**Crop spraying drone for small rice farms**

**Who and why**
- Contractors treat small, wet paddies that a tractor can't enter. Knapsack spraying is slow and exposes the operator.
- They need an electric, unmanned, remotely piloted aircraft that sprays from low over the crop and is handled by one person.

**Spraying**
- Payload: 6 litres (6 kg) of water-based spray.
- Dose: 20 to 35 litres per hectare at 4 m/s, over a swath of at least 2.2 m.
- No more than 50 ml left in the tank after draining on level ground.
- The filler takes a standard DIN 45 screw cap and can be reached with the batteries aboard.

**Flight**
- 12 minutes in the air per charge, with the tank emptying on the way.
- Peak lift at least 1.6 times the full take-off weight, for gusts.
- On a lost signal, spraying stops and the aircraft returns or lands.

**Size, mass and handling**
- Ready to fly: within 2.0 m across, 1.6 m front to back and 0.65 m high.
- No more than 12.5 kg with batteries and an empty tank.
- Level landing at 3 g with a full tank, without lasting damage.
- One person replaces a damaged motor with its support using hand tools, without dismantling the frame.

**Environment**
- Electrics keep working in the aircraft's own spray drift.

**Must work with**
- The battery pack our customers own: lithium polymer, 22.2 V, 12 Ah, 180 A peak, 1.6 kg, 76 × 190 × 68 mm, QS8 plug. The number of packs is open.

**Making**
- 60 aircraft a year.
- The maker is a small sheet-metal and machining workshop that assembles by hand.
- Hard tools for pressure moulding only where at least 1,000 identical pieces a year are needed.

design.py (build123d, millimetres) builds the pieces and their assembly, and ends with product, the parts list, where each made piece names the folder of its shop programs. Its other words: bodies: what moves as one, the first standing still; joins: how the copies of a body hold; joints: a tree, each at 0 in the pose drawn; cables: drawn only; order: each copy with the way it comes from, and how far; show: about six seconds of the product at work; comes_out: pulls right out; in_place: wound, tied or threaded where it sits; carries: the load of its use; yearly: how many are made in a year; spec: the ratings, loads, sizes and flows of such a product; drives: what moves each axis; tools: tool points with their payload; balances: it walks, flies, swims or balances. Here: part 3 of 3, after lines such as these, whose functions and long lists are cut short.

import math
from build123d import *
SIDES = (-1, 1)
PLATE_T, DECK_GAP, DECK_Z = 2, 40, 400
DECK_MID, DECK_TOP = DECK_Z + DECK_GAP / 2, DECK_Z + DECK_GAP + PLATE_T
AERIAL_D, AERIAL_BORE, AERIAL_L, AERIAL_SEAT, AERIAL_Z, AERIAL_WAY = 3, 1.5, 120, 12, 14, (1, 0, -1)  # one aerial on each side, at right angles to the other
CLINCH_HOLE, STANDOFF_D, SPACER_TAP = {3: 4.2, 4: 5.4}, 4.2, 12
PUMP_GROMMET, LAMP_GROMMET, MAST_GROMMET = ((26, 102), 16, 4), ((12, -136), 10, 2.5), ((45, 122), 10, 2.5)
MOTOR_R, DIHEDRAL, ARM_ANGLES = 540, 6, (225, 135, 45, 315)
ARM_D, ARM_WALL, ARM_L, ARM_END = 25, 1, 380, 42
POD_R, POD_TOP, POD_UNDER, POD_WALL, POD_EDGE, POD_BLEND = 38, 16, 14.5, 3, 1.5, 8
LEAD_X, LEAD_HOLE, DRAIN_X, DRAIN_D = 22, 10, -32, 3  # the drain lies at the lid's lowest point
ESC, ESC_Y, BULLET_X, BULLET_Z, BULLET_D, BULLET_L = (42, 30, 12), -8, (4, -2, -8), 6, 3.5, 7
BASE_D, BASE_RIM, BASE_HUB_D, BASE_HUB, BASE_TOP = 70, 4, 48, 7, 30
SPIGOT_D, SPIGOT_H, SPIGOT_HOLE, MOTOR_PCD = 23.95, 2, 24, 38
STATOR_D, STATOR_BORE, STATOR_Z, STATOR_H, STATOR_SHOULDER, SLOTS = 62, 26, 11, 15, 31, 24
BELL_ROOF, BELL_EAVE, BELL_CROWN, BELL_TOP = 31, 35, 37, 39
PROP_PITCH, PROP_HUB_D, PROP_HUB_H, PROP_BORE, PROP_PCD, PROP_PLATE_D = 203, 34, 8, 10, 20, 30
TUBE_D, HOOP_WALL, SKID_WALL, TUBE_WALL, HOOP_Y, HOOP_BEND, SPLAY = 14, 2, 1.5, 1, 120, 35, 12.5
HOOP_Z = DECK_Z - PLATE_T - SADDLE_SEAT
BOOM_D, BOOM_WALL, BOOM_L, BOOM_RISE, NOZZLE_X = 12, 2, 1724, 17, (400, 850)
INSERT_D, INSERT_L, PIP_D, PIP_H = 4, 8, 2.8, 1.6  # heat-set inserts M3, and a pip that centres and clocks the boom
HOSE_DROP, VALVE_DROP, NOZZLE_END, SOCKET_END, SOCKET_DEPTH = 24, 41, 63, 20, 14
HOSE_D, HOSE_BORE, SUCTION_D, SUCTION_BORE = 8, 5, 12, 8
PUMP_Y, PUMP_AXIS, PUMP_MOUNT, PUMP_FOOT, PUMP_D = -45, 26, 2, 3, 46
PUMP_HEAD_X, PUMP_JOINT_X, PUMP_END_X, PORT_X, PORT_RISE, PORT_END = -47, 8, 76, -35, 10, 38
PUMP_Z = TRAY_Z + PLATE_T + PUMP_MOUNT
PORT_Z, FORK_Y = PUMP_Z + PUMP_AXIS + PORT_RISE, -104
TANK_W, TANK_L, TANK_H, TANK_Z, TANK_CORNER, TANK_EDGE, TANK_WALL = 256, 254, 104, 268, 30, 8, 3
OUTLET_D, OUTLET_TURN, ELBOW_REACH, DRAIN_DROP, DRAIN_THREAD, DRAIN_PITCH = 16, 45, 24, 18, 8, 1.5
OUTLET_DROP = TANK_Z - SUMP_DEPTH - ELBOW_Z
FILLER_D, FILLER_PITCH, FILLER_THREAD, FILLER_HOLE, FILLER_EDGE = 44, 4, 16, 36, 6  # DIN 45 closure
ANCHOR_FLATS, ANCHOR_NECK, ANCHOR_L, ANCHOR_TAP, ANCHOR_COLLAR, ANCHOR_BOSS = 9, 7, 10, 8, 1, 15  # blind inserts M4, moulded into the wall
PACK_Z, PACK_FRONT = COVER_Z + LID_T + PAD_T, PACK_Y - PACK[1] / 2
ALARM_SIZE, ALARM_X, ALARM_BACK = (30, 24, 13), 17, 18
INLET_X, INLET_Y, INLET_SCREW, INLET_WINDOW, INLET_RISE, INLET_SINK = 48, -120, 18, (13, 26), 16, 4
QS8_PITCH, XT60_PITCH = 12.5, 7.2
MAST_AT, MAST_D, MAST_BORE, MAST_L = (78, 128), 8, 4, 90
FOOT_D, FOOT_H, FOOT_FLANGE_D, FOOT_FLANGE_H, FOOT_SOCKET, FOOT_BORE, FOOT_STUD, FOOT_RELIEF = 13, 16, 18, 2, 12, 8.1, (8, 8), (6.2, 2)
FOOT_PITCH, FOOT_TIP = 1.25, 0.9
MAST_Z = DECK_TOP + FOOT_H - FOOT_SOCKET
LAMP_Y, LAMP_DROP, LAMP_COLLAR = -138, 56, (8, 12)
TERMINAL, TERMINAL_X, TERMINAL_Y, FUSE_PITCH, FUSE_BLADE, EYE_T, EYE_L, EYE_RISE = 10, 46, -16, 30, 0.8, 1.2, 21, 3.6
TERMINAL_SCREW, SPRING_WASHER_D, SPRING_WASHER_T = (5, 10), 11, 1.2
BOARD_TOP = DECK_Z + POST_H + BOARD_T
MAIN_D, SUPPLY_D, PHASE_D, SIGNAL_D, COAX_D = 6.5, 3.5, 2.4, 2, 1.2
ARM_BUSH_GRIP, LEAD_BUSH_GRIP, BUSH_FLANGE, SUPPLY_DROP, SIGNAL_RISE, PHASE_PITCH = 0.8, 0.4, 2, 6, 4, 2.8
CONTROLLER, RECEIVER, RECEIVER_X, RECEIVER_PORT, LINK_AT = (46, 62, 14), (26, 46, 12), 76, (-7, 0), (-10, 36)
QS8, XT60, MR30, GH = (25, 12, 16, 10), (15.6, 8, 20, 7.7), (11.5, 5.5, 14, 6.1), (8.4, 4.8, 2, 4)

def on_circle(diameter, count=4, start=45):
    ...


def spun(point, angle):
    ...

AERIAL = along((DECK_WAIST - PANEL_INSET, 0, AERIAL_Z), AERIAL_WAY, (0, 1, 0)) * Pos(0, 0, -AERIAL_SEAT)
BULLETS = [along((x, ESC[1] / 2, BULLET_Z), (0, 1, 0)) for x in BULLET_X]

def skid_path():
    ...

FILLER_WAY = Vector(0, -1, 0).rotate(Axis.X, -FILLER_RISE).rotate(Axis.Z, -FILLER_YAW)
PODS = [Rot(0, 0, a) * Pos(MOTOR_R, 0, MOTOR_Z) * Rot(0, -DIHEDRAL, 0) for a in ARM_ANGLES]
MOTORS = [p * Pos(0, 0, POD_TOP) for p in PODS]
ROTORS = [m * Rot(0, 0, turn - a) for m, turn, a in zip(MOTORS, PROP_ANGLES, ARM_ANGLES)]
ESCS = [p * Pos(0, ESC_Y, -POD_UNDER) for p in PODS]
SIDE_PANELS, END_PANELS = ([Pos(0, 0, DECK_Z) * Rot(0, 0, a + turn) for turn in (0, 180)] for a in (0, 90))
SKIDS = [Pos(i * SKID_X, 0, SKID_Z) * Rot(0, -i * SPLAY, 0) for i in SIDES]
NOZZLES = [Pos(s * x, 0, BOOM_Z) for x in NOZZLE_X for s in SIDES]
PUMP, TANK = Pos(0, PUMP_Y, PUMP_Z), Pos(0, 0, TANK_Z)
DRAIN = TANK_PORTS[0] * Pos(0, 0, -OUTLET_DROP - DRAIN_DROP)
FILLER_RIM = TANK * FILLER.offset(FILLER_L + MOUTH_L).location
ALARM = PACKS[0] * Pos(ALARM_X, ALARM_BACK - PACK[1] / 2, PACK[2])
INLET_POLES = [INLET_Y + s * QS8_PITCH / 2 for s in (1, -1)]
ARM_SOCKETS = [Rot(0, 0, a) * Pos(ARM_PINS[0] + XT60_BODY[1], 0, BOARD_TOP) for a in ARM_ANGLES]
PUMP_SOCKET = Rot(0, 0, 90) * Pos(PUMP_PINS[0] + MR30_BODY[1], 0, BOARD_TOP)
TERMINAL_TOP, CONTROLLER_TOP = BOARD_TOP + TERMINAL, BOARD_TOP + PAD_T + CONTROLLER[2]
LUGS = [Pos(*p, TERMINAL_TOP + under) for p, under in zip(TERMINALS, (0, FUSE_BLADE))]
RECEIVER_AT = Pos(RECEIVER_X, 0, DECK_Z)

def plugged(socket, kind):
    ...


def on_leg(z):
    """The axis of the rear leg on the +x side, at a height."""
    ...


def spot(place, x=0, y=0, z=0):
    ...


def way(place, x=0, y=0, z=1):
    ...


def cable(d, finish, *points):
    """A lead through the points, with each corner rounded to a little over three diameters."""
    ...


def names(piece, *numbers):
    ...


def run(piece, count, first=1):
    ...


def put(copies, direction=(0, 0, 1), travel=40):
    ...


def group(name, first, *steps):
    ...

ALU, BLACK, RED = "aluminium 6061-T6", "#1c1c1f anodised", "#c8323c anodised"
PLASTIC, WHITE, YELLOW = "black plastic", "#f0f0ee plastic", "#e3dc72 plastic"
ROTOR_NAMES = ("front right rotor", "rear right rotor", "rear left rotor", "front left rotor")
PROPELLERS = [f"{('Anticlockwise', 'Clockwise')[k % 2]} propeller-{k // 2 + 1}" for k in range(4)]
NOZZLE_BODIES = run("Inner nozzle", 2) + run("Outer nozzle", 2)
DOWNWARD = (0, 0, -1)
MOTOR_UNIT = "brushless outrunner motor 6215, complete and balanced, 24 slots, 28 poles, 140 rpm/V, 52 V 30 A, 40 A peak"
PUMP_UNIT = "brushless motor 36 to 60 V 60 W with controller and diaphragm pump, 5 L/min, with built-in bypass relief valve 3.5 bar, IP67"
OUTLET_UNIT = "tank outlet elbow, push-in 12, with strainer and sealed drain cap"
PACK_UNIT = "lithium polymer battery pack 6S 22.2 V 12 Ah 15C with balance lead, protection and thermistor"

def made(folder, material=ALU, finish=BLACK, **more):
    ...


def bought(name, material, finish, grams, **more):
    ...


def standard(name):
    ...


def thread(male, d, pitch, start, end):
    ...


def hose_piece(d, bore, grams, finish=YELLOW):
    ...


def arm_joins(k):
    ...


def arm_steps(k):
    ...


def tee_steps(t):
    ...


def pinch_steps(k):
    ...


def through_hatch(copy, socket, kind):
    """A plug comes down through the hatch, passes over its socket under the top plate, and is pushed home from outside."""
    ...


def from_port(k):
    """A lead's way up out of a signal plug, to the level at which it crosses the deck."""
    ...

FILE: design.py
def arm_cables(k):
    """In the pod every lead is long enough for the lid to hang clear with its controller, so that the phase plugs can be pulled."""
    pod, socket = PODS[k], plugged(ARM_SOCKETS[k], XT60)
    root, top = -ARM_END - ARM_L - 10, ESC[2] - POD_UNDER
    in_pod = lambda *points: [spot(pod, *p) for p in points]
    supply = [cable(SUPPLY_D, colour, spot(socket, y, 0, XT60[2]), spot(socket, y, 0, XT60[2] + 15),
                    *in_pod((root, y, -SUPPLY_DROP), (-33, y, -SUPPLY_DROP), (-22, y, top + 11.3), (13, y, top + 11.3), (13, y, top)))
              for y, colour in ((XT60_PITCH / 2, "red rubber"), (-XT60_PITCH / 2, "black rubber"))]
    signal = cable(SIGNAL_D, "white rubber", *from_port(k), (*spun((85, 0), ARM_ANGLES[k]), SIGNAL_Z), *in_pod((root, 0, SIGNAL_RISE), (14, 0, SIGNAL_RISE), (14, 0, top)))
    phases = [cable(PHASE_D, "black rubber", spot(ESCS[k] * bullet, z=BULLET_L),
                    *in_pod((x, 25.5 + 4 * n, BULLET_Z - POD_UNDER), *[(LEAD_X + (n - 1) * PHASE_PITCH, y, z) for y, z in ((18 + 2.5 * n, 3), (0, 3), (0, POD_TOP + STATOR_Z - 3))]))
              for n, (x, bullet) in enumerate(zip(BULLET_X, BULLETS))]
    return [*supply, signal, *phases]


def aerial_cable(k, *points):
    """From the receiver's rear end to the tip of a guide tube."""
    socket = spot(RECEIVER_AT, -6 * SIDES[k], RECEIVER[1] / 2, RECEIVER[2] / 2)
    return cable(COAX_D, "grey rubber", socket, socket + Vector(0, 12, 0), *points, *[spot(SIDE_PANELS[k] * AERIAL, z=z) for z in (-8, AERIAL_L)])


SIGNAL_Z, INLET_UNDER, PACK_PLUG_TOP = CONTROLLER_TOP + 11, DECK_TOP - INLET_SINK, DECK_TOP + INLET_RISE + QS8[2]
MAIN_Z, LAMP_LEAD_Z = INLET_UNDER - 21.5, DECK_Z - PLATE_T - LAMP_COLLAR[1] + 2
BESIDE_LEG = Vector(0, -TUBE_D / 2 - 2.2, 0)

product = {
    "name": "Four-rotor boom crop sprayer, 6 L",
    "yearly": 60,
    "pieces": {
        "Bottom plate": made("bottom_plate"), "Top plate": made("top_plate"),
        "Low clamp": made("low_clamp"), "High clamp": made("high_clamp"), "Saddle": made("saddle"), "Arm": made("arm"),
        "Red pod": made("pod", finish=RED), "Black pod": made("pod"),
        "Red pod cap": made("pod_cap", finish=RED), "Black pod cap": made("pod_cap"),
        "Red pod lid": made("pod_lid", finish=RED), "Black pod lid": made("pod_lid"),
        "Propeller plate": made("propeller_plate"), "Hatch lid": made("hatch_lid"), "Hatch seal": made("hatch_seal", "foam", "#1c1c1f foam"),
        "Side panel": made("side_panel", "PA12", PLASTIC), "End panel": made("end_panel", "PA12", PLASTIC),
        "Power board": made("power_board", "FR4", "black plastic"),
        "Controller pad": made("controller_pad", "foam", "grey foam"), "Grip pad": made("grip_pad", "rubber EPDM", "black rubber"),
        "Mast foot": made("mast_foot", threads=[thread(True, FOOT_STUD[0], FOOT_PITCH, (0, 0, -FOOT_RELIEF[1]), (0, 0, -FOOT_STUD[1]))]), "Mast": made("mast", finish="anodised aluminium"),
        "Hoop": made("hoop"), "Skid": made("skid", finish="#6c7072 anodised"),
        "Rail": made("rail"), "Cross bar": made("cross_bar"), "Boom": made("boom"),
        "Tee half": made("tee_half", "PA6-GF30", PLASTIC),
        "Cross clamp": made("cross_clamp", "PA12", PLASTIC), "Boom cap": made("boom_cap", finish="anodised aluminium"), "Nozzle holder": made("nozzle_holder", "PA12", PLASTIC),
        "Pump tray": made("pump_tray"), "Hanger": made("hanger", "aluminium 5052-H32", "#1f7fa6 anodised"),
        "Tank": made("tank", "HDPE", WHITE), "Filler mouth": made("filler_mouth", "HDPE", WHITE, threads=[thread(True, FILLER_D, FILLER_PITCH, (0, 0, 0), (0, 0, -FILLER_THREAD))]),
        "Motor base": bought(MOTOR_UNIT, "aluminium", BLACK, 55, threads=[thread(False, 4, 0.7, (*p, 0), (*p, BASE_HUB)) for p in on_circle(MOTOR_PCD)]),
        "Stator": bought(MOTOR_UNIT, "electrical steel M270-35A", "copper", 180),
        "Bell": bought(MOTOR_UNIT, "aluminium", BLACK, 135, threads=[thread(False, 3, 0.5, (*p, BELL_TOP), (*p, BELL_ROOF)) for p in on_circle(PROP_PCD)]),
        "Anticlockwise propeller": bought("carbon propeller 24 x 8 inch, anticlockwise", "carbon fibre", "#3c4048 plastic", 72),
        "Clockwise propeller": bought("carbon propeller 24 x 8 inch, clockwise", "carbon fibre", "#3c4048 plastic", 72),
        "Speed controller": bought("potted field-oriented brushless speed controller 12S 52 V 40 A, current limit set to 37 A", "aluminium", "dark grey paint", 42),
        "Phase plug": bought("bullet plug 3.5 in a sleeve, 40 A", "brass", "black rubber", 0.7), "Signal plug": bought("JST GH plug, 1 A", "PA6", "white plastic", 0.2),
        "Flight controller": bought("flight controller 5 V 2 W with gyroscopes, accelerometers and barometer", "aluminium", "dark grey paint", 60),
        "Receiver": bought("radio receiver 2.4 GHz 5 V 0.5 W with two coaxial aerials", "ABS", PLASTIC, 14), "Aerial tube": bought("guide tube 3 x 1.5 x 120 with cap", "PA6", PLASTIC, 0.8),
        "Antenna": bought("satellite positioning antenna with compass 5 V 0.5 W", "ABS", PLASTIC, 30),
        "Status lamp": bought("status LED lamp on a steel gooseneck 5 V 0.3 W", "PC", "#303438 plastic", 6, threads=[thread(True, 4, 0.7, (0, 0, 0), (0, 0, 6))]),
        "Pack": bought(PACK_UNIT, "lithium polymer", "#6f7888 plastic", 1600), "Balance lead": bought(PACK_UNIT, "PVC", "white plastic", 6),
        "Pack alarm": bought("pack voltage alarm 6S 0.2 W", "ABS", "#9cc8ee plastic", 12),
        "Strap": bought("hook-and-loop strap 20 x 550", "webbing", "#141a2c fabric", 12, flexible=True),
        "Pack socket": bought("QS8 panel socket with brass inserts, 110 A, 180 A peak", "PA6", "#e08a1e plastic", 22, threads=[thread(False, 3, 0.5, (0, s * INLET_SCREW, 0), (0, s * INLET_SCREW, 5)) for s in SIDES]),
        "Pack plug": bought("QS8-S anti-spark plug, 110 A, 180 A peak", "PA6", "#e08a1e plastic", 18),
        "Terminal": bought("board screw terminal M5, 16 pins, 130 A", "brass", "tin", 7, threads=[thread(False, 5, 0.8, (0, 0, TERMINAL), (0, 0, 0))]),
        "Terminal screw": bought("button head screw M5 x 10 with captive conical spring washer DIN 6908", "stainless steel 304", "stainless steel", 3.2,
                                 threads=[thread(True, TERMINAL_SCREW[0], 0.8, (0, 0, 0), (0, 0, SPRING_WASHER_T - TERMINAL_SCREW[1]))]),
        "Ring lug": bought("crimp ring lug M5 for 8 AWG, sleeved", "copper", "tin", 4),
        "Arm socket": bought("XT60PW-F board socket, 30 A, 60 A peak", "PA6", "yellow plastic", 4), "Arm plug": bought("XT60 plug, 30 A, 60 A peak", "PA6", "yellow plastic", 5),
        "Pump socket": bought("MR30PW board socket, 3 poles, 15 A", "PA6", "yellow plastic", 2), "Pump plug": bought("MR30 plug, 3 poles, 15 A", "PA6", "yellow plastic", 2),
        "Link socket": bought("JST XH header, 4 poles, 3 A", "PA6", "white plastic", 0.5), "Link plug": bought("JST XH plug, 4 poles, 3 A", "PA6", "white plastic", 0.5),
        "Main fuse": bought("bolt-in MIDI fuse 125 A 58 V", "copper", "tin", 5),
        "Spacer": bought("hexagon spacer M3 x 40, tapped at both ends", "aluminium", BLACK, 2.3, threads=[thread(False, 3, 0.5, (0, 0, z), (0, 0, z + SPACER_TAP)) for z in (0, DECK_GAP - SPACER_TAP)]),
        "Cable tie": bought("cable tie 3.6 x 100", "PA6", PLASTIC, 0.4, flexible=True),
        "Hose tie": bought("cable tie 3.6 x 140", "PA6", PLASTIC, 0.6, flexible=True),
        **{f"{name} grommet": bought(f"split rubber grommet {lead} x {hole}", "rubber EPDM", "black rubber", grams) for name, (_, hole, lead), grams in (("Deck", PUMP_GROMMET, 1.4), ("Small", MAST_GROMMET, 0.6))},
        **{f"{name} bush": bought(f"split rubber sealing bush {size} for three leads", "rubber EPDM", "black rubber", grams) for name, size, grams in (("Lead", 10, 0.4), ("Arm", 23, 3))},
        "Skid sleeve": bought("foam sleeve 30 x 14 x 70", "foam", "#34363a foam", 8),
        "Skid plug": bought("ribbed tube plug 14", "HDPE", "#8c2a22 plastic", 1), "Boom plug": bought("ribbed tube plug 12", "HDPE", PLASTIC, 1),
        "Tank cap": bought("screw cap DIN 45", "HDPE", "#ecdf62 plastic", 14, threads=[thread(False, FILLER_D, FILLER_PITCH, (0, 0, 0), (0, 0, -FILLER_THREAD))]),
        "Cap gasket": bought("flat gasket 44 x 32 x 2.5", "rubber FKM", "black rubber", 3),
        "Breather": bought("push-in tank breather with float and spring safety valve 0.1 bar", "PP", PLASTIC, 5),
        "Tank bush": bought("tank bush 11 x 16", "rubber FKM", "black rubber", 2),
        "Outlet": bought(OUTLET_UNIT, "PP", PLASTIC, 10, threads=[thread(True, OUTLET_D, DRAIN_PITCH, *[(0, 0, z - OUTLET_DROP - DRAIN_DROP) for z in (0, DRAIN_THREAD)])]),
        "Drain cap": bought(OUTLET_UNIT, "PP", PLASTIC, 3, threads=[thread(False, OUTLET_D, DRAIN_PITCH, (0, 0, 0), (0, 0, DRAIN_THREAD))]),
        "Tank insert": bought("blind hexagon mould-in insert M4", "brass", "brass", 4.5, threads=[thread(False, 4, 0.7, (0, 0, ANCHOR_COLLAR), (0, 0, -ANCHOR_TAP))]),
        "Pump motor": bought(PUMP_UNIT, "aluminium", BLACK, 190), "Pump head": bought(PUMP_UNIT, "PA6", "#b9bcb4 plastic", 108), "Pump rotor": bought(PUMP_UNIT, "steel", "steel", 90),
        "Tray rivet": bought("blind rivet 4 x 8", "aluminium", "aluminium", 0.5, set=True),
        "Pump mount": bought("rubber washer 11 x 4.2 x 2", "rubber EPDM", "black rubber", 0.2),
        "Inner nozzle": bought("nozzle body with diaphragm check valve 0.7 bar, two push-in ports 8", "PP", "#16261f plastic", 22),
        "Outer nozzle": bought("nozzle body with diaphragm check valve 0.7 bar, one push-in port 8", "PP", "#16261f plastic", 20),
        "Nozzle cap": bought("quarter-turn nozzle cap with screen, gasket and flat-fan tip 110-01, 0.4 L/min at 3 bar", "acetal (POM)", "#2f9a62 plastic", 7),
        "Hose tee": bought("push-in stem tee 8", "PP", PLASTIC, 9), "Suction hose": hose_piece(SUCTION_D, SUCTION_BORE, 25, PLASTIC),
        "Left hose": hose_piece(HOSE_D, HOSE_BORE, 14), "Right hose": hose_piece(HOSE_D, HOSE_BORE, 17), "Boom hose": hose_piece(HOSE_D, HOSE_BORE, 16),
        "Clinch nut": standard("CLINCH M4"), "Board post": standard("STANDOFF M3x8"), "Mast nut": standard("ISO4035 M8"), "Pump nut": standard("ISO10511 M4"),
        "Hatch nut": standard("CLINCH M3"), "Boom insert": {"bought": f"INSERT M3x{INSERT_L}"},
        **{name: standard("ISO2338 3x6") for name in ("Saddle pin", "Pod pin")},
        **{f"{name} nut": standard("ISO10511 M3") for name in ("Tee", "Pinch", "Nozzle")},
        **{f"{name} screw": standard(f"ISO7380 {size}") for name, size in (("Spacer", "M3x8"), ("Rim", "M3x8"), ("Lid", "M3x8"), ("Motor", "M4x10"), ("Propeller", "M3x16"), ("Board", "M3x8"),
                                                                           ("Socket", "M3x6"), ("Hanger", "M4x8"), ("Tank", "M4x10"), ("Nozzle", "M3x14"), ("Tee", "M3x25"), ("Hatch", "M3x8"),
                                                                           ("Clamp foot", "M3x8"), ("Clamp back", "M4x8"), ("Root", "M3x14"))},
        **{f"{name} screw": standard(f"ISO4762 {size}") for name, size in (("Clamp", "M3x30"), ("Boom", "M3x16"), ("Pod", "M3x16"), ("Saddle", "M3x30"), ("Pump", "M4x14"), ("Pinch", "M3x16"))},
    },
    "bodies": {
        "frame": ["Bottom plate-1"],
        **{name: [f"Bell-{k + 1}", PROPELLERS[k], f"Propeller plate-{k + 1}", *run("Propeller screw", 4, 4 * k + 1)] for k, name in enumerate(ROTOR_NAMES)},
        "pump shaft": ["Pump rotor-1"],
        "cap": ["Tank cap-1", "Cap gasket-1"],
        "drain cap": ["Drain cap-1"],
    },
    # Each screw or nut without a nylon insert takes medium thread locker, except at the terminals, the hatch and the boom's caps.
    "joins": [
        *[join for k in range(4) for join in arm_joins(k)],
        *[[c, "Bottom plate-1", "press"] for c in run("Clinch nut", 5) + run("Board post", 6)], *[[c, "Top plate-1", "press"] for c in run("Hatch nut", 4)],
        *[[c, "Power board-1", "solder"] for c in ("Pump socket-1", "Link socket-1", *run("Terminal", 3))],
        # Every plug holds by its sprung contacts and pulls out by hand
        *[[f"{c} plug-{n}", f"{c} socket-{n}", "press"] for c, n in (("Pump", 1), ("Link", 1), ("Pack", 1), ("Pack", 2))],
        *[[c, "Flight controller-1", "press"] for c in run("Signal plug", 8)], ["Signal plug-9", "Receiver-1", "press"],
        # Controller and receiver sit on double-sided tape and peel off
        ["Controller pad-1", "Power board-1", "glue"], ["Flight controller-1", "Controller pad-1", "glue"], ["Receiver-1", "Bottom plate-1", "glue"],
        *[[c, "Bottom plate-1", "snap"] for c in ("Deck grommet-1", "Small grommet-1")], ["Small grommet-2", "Top plate-1", "snap"], ["Mast-1", "Mast foot-1", "glue"], ["Antenna-1", "Mast-1", "glue"],
        *[[c, "Hatch lid-1", "glue"] for c in ("Grip pad-1", "Hatch seal-1")], *[[f"Aerial tube-{n}", f"Side panel-{n}", "glue"] for n in (1, 2)],
        # The panels stand in a bead of silicone sealant.
        *[[c, "Bottom plate-1", "glue"] for c in run("Side panel", 2) + run("End panel", 2)],
        # The alarm sits on hook-and-loop tape, and each balance lead is soldered inside its pack
        ["Pack alarm-1", "Pack-1", "glue"], *[[f"Balance lead-{n}", f"Pack-{n}", "glue"] for n in (1, 2)],
        *[[s, c, "tie"] for s in run("Strap", 2) for c in ("Pack-1", "Pack-2", "Top plate-1")],
        # Screws draw each pair of saddles onto its pinned hoop, and each tee is bolted through its tubes.
        *[[f"Saddle pin-{n}", f"Saddle-{n}", "press"] for n in (1, 2, 3, 4)],
        *[[f"{c}-{k + 1}", f"Skid-{k // 2 + 1}", "press"] for c in ("Skid sleeve", "Skid plug") for k in range(4)],
        *[[c, "Hoop-2", "tie"] for c in run("Cable tie", 2)],
        # The hose lies in the tie's loop, and its ports hold its ends
        *[[f"Hose tie-{n}", f"Rail-{n}", "tie"] for n in (1, 2)],
        *[[f"Tray rivet-{k + 1}", c, "stake"] for k in range(4) for c in ("Pump tray-1", f"Cross bar-{k // 2 + 1}")],
        *[["Tank-1", c, "overmould"] for c in run("Tank insert", 4)],
        ["Filler mouth-1", "Tank-1", "weld"], *[[c, "Tank-1", "snap"] for c in run("Tank bush", 2)], ["Outlet-1", "Tank bush-1", "snap"], ["Breather-1", "Tank bush-2", "snap"],
        ["Cap gasket-1", "Tank cap-1", "press"],
        *[[f"Cross clamp-{n}", c, "clamp"] for n in (1, 2) for c in (f"Rail-{n}", "Boom-1")], *[[c, "Boom-1", "clamp"] for c in run("Boom cap", 2)],
        *[[f"Boom insert-{k + 1}", f"Cross clamp-{k // 2 + 1}", "press"] for k in range(4)],

        *[[c, "Boom-1", "clamp"] for c in run("Nozzle holder", 4)], *[[c, "Boom-1", "press"] for c in run("Boom plug", 2)],
        # Each cap locks on two lugs by a quarter turn
        *[[f"Nozzle cap-{k + 1}", c, "press"] for k, c in enumerate(NOZZLE_BODIES)],
        # The push-in ports hold by a toothed collet and seal by an O-ring
        *[[a, b, "press"] for a, ends in (("Suction hose-1", ("Outlet-1", "Pump head-1")), ("Hose tee-1", ("Pump head-1", "Left hose-1", "Right hose-1")),
                                          ("Inner nozzle-1", ("Left hose-1", "Boom hose-1")), ("Inner nozzle-2", ("Right hose-1", "Boom hose-2")),
                                          ("Outer nozzle-1", ("Boom hose-1",)), ("Outer nozzle-2", ("Boom hose-2",))) for b in ends],
    ],
    "joints": [
        *[{"name": name, "type": "hinge", "on": "frame", "moves": name, "at": list(spot(m, z=BASE_TOP / 2)), "axis": list(way(m))} for name, m in zip(ROTOR_NAMES, MOTORS)],
        {"name": "pump shaft", "type": "hinge", "on": "frame", "moves": "pump shaft", "at": list(spot(PUMP, PUMP_JOINT_X + 30, 0, PUMP_AXIS)), "axis": [1, 0, 0]},
        {"name": "cap", "type": "screw", "on": "frame", "moves": "cap", "at": list(FILLER_RIM.position), "axis": list(FILLER_WAY), "pitch": FILLER_PITCH,
         "range": [0, 360 * FILLER_THREAD / FILLER_PITCH], "comes_out": True},
        {"name": "drain cap", "type": "screw", "on": "frame", "moves": "drain cap", "at": list(DRAIN.position), "axis": list(DOWNWARD), "pitch": DRAIN_PITCH,
         "range": [0, 360 * DRAIN_THREAD / DRAIN_PITCH], "comes_out": True},
    ],
    # Direct drive: a motor takes 22 A at its rated torque and 37 A at its peak, at 5,000 rpm; there the controller limits the current, however full the packs are.
    "drives": [
        *[{"joint": name, "by": [f"Stator-{k + 1}", f"Bell-{k + 1}"], "rated": 1.5, "peak": 2.5, "speed": 30000, "brake": False} for k, name in enumerate(ROTOR_NAMES)],
        {"joint": "pump shaft", "by": ["Pump motor-1", "Pump rotor-1"], "rated": 0.12, "peak": 0.19, "speed": 18000, "brake": False},
    ],
    "tools": [{"on": "Tank-1", "at": [0, 0, TANK_Z + TANK_H / 2], "payload_kg": 6}],
    "balances": True,
    "carries": [{"on": ["Tank-1"], "newtons": 59}],
    # Rail 44.4 V, from 50.4 full to 42 at landing: two packs in series, by QS8 plugs and 8 AWG leads to the board's screw terminals, black to the one marked minus,
    #   red through the 125 A fuse; about 55 A in hover when full, 156 A for seconds, which the fuse bears for minutes.
    #   Each rotor: XT60 socket, 14 AWG pair through the arm, speed controller in the pod, three phase leads on bullet plugs; 39 A at most from the rail.
    #   Pump: 5 A fuse, MR30 socket, three-core lead down the rear leg (supply, return, pulse signal) to its own controller; 1.4 A.
    #   The alarm plugs onto the first pack's balance lead; it is drawn with a pair of its own
    # Rail 5 V, 1 A: a 100 V step-down converter behind a 2 A fuse and the rail's 87 V clamp; the link lead takes it to the flight controller, with the pack voltage and the pump's signal.
    #   The flight controller feeds and reads receiver, antenna and lamp, and sends pulses to each speed controller by a lead through its arm; each has a keyed plug under the hatch.
    # A lost signal or low packs stop the pump alone: the craft holds its place, then flies home by satellite and lands, or lands where it is if it has no fix.
    # A satellite fence in the flight controller, set for each field, bounds every flight, the way home too.
    # No brakes or encoders. The rotors stop only when the pilot disarms, or after a landing; either pack's plug cuts all supply.
    "cables": [
        *[c for k in range(4) for c in arm_cables(k)],
        *[cable(MAIN_D, colour, (i * INLET_X, PACK_FRONT, z), (i * INLET_X, y, z), (i * INLET_X, y, PACK_PLUG_TOP))
          for i in SIDES for y, z, colour in zip(INLET_POLES, (PACK_Z + 50, PACK_Z + 59), ("#c8501e rubber", "#3a1410 rubber")[::i])],
        *[cable(MAIN_D, colour, *[(i * INLET_X, y, z) for y, z in ((INLET_POLES[0], INLET_UNDER), (INLET_POLES[0], MAIN_Z), (-85, MAIN_Z))], spot(lug, 0, -2 * EYE_L, EYE_RISE), spot(lug, 0, -EYE_L, EYE_RISE))
          for i, lug, colour in zip(SIDES, LUGS, ("black rubber", "red rubber"))],
        cable(MAIN_D, "red rubber", *[(i * INLET_X, INLET_POLES[1], z) for i in SIDES for z in (MAIN_Z, INLET_UNDER)[::i]]),
        *[cable(1.2, colour, *[spot(ALARM, x, y, z) for y, z in ((0.5 - ALARM_SIZE[1] / 2, 6), (-ALARM_BACK - 6, 6), (-ALARM_BACK - 6, -10), (-ALARM_BACK, -10))])
          for x, colour in ((-2, "red rubber"), (2, "black rubber"))],
        cable(SIGNAL_D, "black rubber", *from_port(4), (*LINK_AT, SIGNAL_Z), (*LINK_AT, BOARD_TOP + 10)),
        cable(MAST_GROMMET[2], "black rubber", *from_port(5), (12, 70, SIGNAL_Z), (*MAST_GROMMET[0], SIGNAL_Z - 6), (*MAST_GROMMET[0], DECK_TOP + 14),
              *[(MAST_AT[0] - MAST_D - 1, MAST_AT[1], MAST_Z + z) for z in (30, MAST_L + 2)]),
        cable(LAMP_GROMMET[2], "black rubber", *from_port(6), (*LAMP_GROMMET[0], SIGNAL_Z), (*LAMP_GROMMET[0], LAMP_LEAD_Z), (LAMP_COLLAR[0] / 2 - 0.1, LAMP_Y + 0.5, LAMP_LEAD_Z)),
        cable(SIGNAL_D, "black rubber", *from_port(7), *from_port(8)[::-1]),
        aerial_cable(0, (94, 26, 420), (94, 0, 431)), aerial_cable(1, (70, 55, 402), (45, 82, 402), (-50, 82, 402), (-86, 40, 402), (-94, 12, 430)),
        cable(PUMP_GROMMET[2], "black rubber", spot(plugged(PUMP_SOCKET, MR30), z=MR30[2]), spot(plugged(PUMP_SOCKET, MR30), z=MR30[2] + 8), (0, PUMP_GROMMET[0][1], BOARD_TOP + 7),
              (*PUMP_GROMMET[0], BOARD_TOP + 7), (*PUMP_GROMMET[0], 382), (110, 96, 382),
              on_leg(HOOP_Z - 8) + Vector(-8, -16, 0), on_leg(345) + BESIDE_LEG, on_leg(195) + BESIDE_LEG, (190, 100, 165), (172, 96, 116), (118, 52, 130), (112, -20, 134),
              (112, -20, PUMP_Z + PUMP_AXIS), (98, PUMP_Y, PUMP_Z + PUMP_AXIS), (PUMP_END_X, PUMP_Y, PUMP_Z + PUMP_AXIS)),
    ],
    "order": [
        *[step for k in range(4) for step in arm_steps(k)],
        group("board", "Power board-1", put(run("Arm socket", 4) + run("Terminal", 3) + ["Pump socket-1", "Link socket-1"]), put("Controller pad-1"), put("Flight controller-1")),
        group("top", "Top plate-1", put(run("Hatch nut", 4), DOWNWARD), put(run("Spacer", 8), DOWNWARD), put(run("Spacer screw", 8)), put(run("Pack socket", 2)), put(run("Socket screw", 4), DOWNWARD),
              put("Mast foot-1"), put("Mast nut-1", DOWNWARD), put("Small grommet-2")),
        group("hatch", "Hatch lid-1", put("Hatch seal-1", DOWNWARD), put("Grip pad-1")),
        group("tank", run("Tank insert", 4), put("Tank-1"), put("Filler mouth-1", FILLER_WAY),
              put("Tank bush-1", DOWNWARD), put(["Outlet-1", "Drain cap-1"], DOWNWARD), put("Tank bush-2"), put("Breather-1")),
        group("cap", "Tank cap-1", put("Cap gasket-1", -FILLER_WAY)),
        *[group(f"cross clamp {n}", f"Cross clamp-{n}", put(run("Boom insert", 2, 2 * n - 1))) for n in (1, 2)],
        *[group(f"saddle {n}", f"Saddle-{n}", put(f"Saddle pin-{n}")) for n in (1, 2, 3, 4)],
        *[group(f"rail {n}", f"Rail-{n}", put(f"@cross clamp {n}", (0, 1, 0), 140), *pinch_steps(n - 1)) for n in (1, 2)],
        *[group(f"skid {n}", f"Skid-{n}", {"put": run("Skid sleeve", 2, 2 * n - 1), "from": [0, -1, 0], "travel": 470}, put(f"Skid plug-{2 * n - 1}", (0, -1, 0)),
                put(f"Skid plug-{2 * n}", way(SKIDS[n - 1], *(skid_path()[2] - skid_path()[1]).normalized()))) for n in (1, 2)],
        group("pump", "Pump tray-1", put(run("Cross bar", 2), DOWNWARD), put(run("Tray rivet", 4)), put(run("Pump mount", 4)), put(["Pump motor-1", "Pump head-1", "Pump rotor-1"]),
              put(run("Pump screw", 4)), put(run("Pump nut", 4), DOWNWARD), put("Hose tee-1", (0, -1, 0))),
        *[group(f"nozzle {k + 1}", f"Nozzle holder-{k + 1}", put(c, (0, -1, 0)), put(f"Nozzle screw-{k + 1}", (0, -1, 0)), put(f"Nozzle nut-{k + 1}", (0, 1, 0)), put(f"Nozzle cap-{k + 1}", DOWNWARD))
          for k, c in enumerate(NOZZLE_BODIES)],
        {"put": ["Bottom plate-1"]}, put(run("Clinch nut", 5)), put(run("Board post", 6), DOWNWARD), put("Deck grommet-1"), put("Small grommet-1", DOWNWARD), put("Receiver-1"),
        put(run("Low clamp", 4) + run("High clamp", 4)), put(run("Clamp foot screw", 8) + run("Clamp back screw", 8), DOWNWARD),
        put(run("Spacer", 8, 9)), put(run("Rim screw", 8), DOWNWARD), put(run("Side panel", 2) + run("End panel", 2), travel=50),
        *[put(f"Aerial tube-{k + 1}", way(p * AERIAL), 30) for k, p in enumerate(SIDE_PANELS)],
        put("@top", travel=60), put(run("Spacer screw", 8, 9) + run("Clamp back screw", 8, 9)),
        # Each arm slides in by itself, plugs first, and three screws from above hold it.
        *[step for k, p in enumerate(PODS) for step in (put(f"@arm {k + 1}", way(p, 1, 0, 0), 100), put([f"Root screw-{k + 1}", *names("Clamp screw", k + 1, k + 5)]))],
        put("@board", travel=60), put(run("Board screw", 6), travel=60), put("Main fuse-1"), put(run("Ring lug", 2)), put(run("Terminal screw", 3)),
        *[through_hatch(f"Arm plug-{k + 1}", p, XT60) for k, p in enumerate(ARM_SOCKETS)], through_hatch("Pump plug-1", PUMP_SOCKET, MR30),
        put(["Link plug-1", *run("Signal plug", 8)], travel=60), {"put": ["Signal plug-9"], "path": [[0, 0, 12], [-12, 0, 0], [0, 0, 48]]},
        # The straps are led under the top plate through the open hatch, and their ends hang out until the packs are on.
        {"put": run("Strap", 2), "in_place": "threaded"}, put("@hatch"), put(run("Hatch screw", 4)),
        *[put(f"@saddle {n}", DOWNWARD) for n in (1, 2, 3, 4)], put(run("Hoop", 2), DOWNWARD), put(run("Saddle", 4, 5), DOWNWARD), put(run("Saddle screw", 8), DOWNWARD),
        put(run("Hanger", 4), DOWNWARD), put(run("Hanger screw", 4), DOWNWARD), put("@tank", DOWNWARD, 420),
        put(run("Tank screw", 2), (0, -1, 0), 12), put(run("Tank screw", 2, 3), (0, 1, 0)), put("Status lamp-1", DOWNWARD),
        put("@rail 1", (-1, 0, 0)), put("@rail 2", (1, 0, 0)), *[step for t in range(4, 8) for step in tee_steps(t)],
        put("@pump", DOWNWARD, 230), *[step for t in range(8, 12) for step in tee_steps(t)],
        put("@skid 1", DOWNWARD), put("@skid 2", DOWNWARD), *[step for t in range(4) for step in tee_steps(t)],
        {"put": ["Boom-1"], "path": [[0, 0, 8], [1120, 0, 0]]}, put(run("Boom cap", 2)), put(run("Boom screw", 4)),
        *[step for k, p in enumerate(NOZZLES) for step in (put(f"@nozzle {k + 1}", (SIDES[k % 2], 0, 0), BOOM_L / 2 - abs(p.position.X) + 40), *pinch_steps(k + 2))],
        *[put(f"Boom plug-{k + 1}", (s, 0, 0)) for k, s in enumerate(SIDES)],
        # The hoses are led through the frame and pushed into their ports
        *[{"put": [c], "in_place": "threaded"} for c in ("Suction hose-1", "Left hose-1", "Right hose-1", "Boom hose-1", "Boom hose-2")],
        {"put": run("Cable tie", 2) + run("Hose tie", 2), "in_place": "tied"}, put("@cap", FILLER_WAY),
        *[step for k, r in enumerate(ROTORS) for step in (put(PROPELLERS[k], way(r)), put(f"Propeller plate-{k + 1}", way(r)), put(run("Propeller screw", 4, 4 * k + 1), way(r)))],
        *[put([f"Pack-{n}", f"Balance lead-{n}"], travel=90) for n in (1, 2)], put("Pack alarm-1"), put(run("Pack plug", 2)),
        put("Mast-1"), put("Antenna-1"),
    ],
    "show": [
        {"move": {name: (-1) ** k * 360 for k, name in enumerate(ROTOR_NAMES)}, "seconds": 1.5},
        {"move": {**{name: (-1) ** k * 3240 for k, name in enumerate(ROTOR_NAMES)}, "pump shaft": 2160}, "seconds": 4.5, "steady": True},
    ],
    "spec": {"grams": 10000, "volts": 44.4, "watts": 2000, "run_hours": 0.2,
             # Full thrust and torque of a rotor, the full tank in a landing at 3 g, and the pump's highest pressure
             "loads": [{"on": "Red pod-1", "newtons": 86, "way": list(way(MOTORS[0])), "at": list(MOTORS[0].position)}, {"joint": ROTOR_NAMES[0], "newton_metres": 2.5},
                       {"on": "Tank-1", "newtons": 195, "way": list(DOWNWARD), "at": [0, 60, TANK_Z]}, {"in": "Left hose-1", "bar": 3.5}],
             # The tank breathes and carries no pressure; the pump raises it for the hoses and nozzles alone
             "flows": [{"of": "water", "bar": 0, "in": [0, 0, TANK_Z + 4], "out": [PORT_X, PUMP_Y + 18, PORT_Z], "bore": 6},
                       *[{"of": "water", "bar": 3.5, "in": [PORT_X, PUMP_Y - 18, PORT_Z], "out": list(spot(p, z=-NOZZLE_END - 10)), "bore": 4} for p in NOZZLES]]},
}
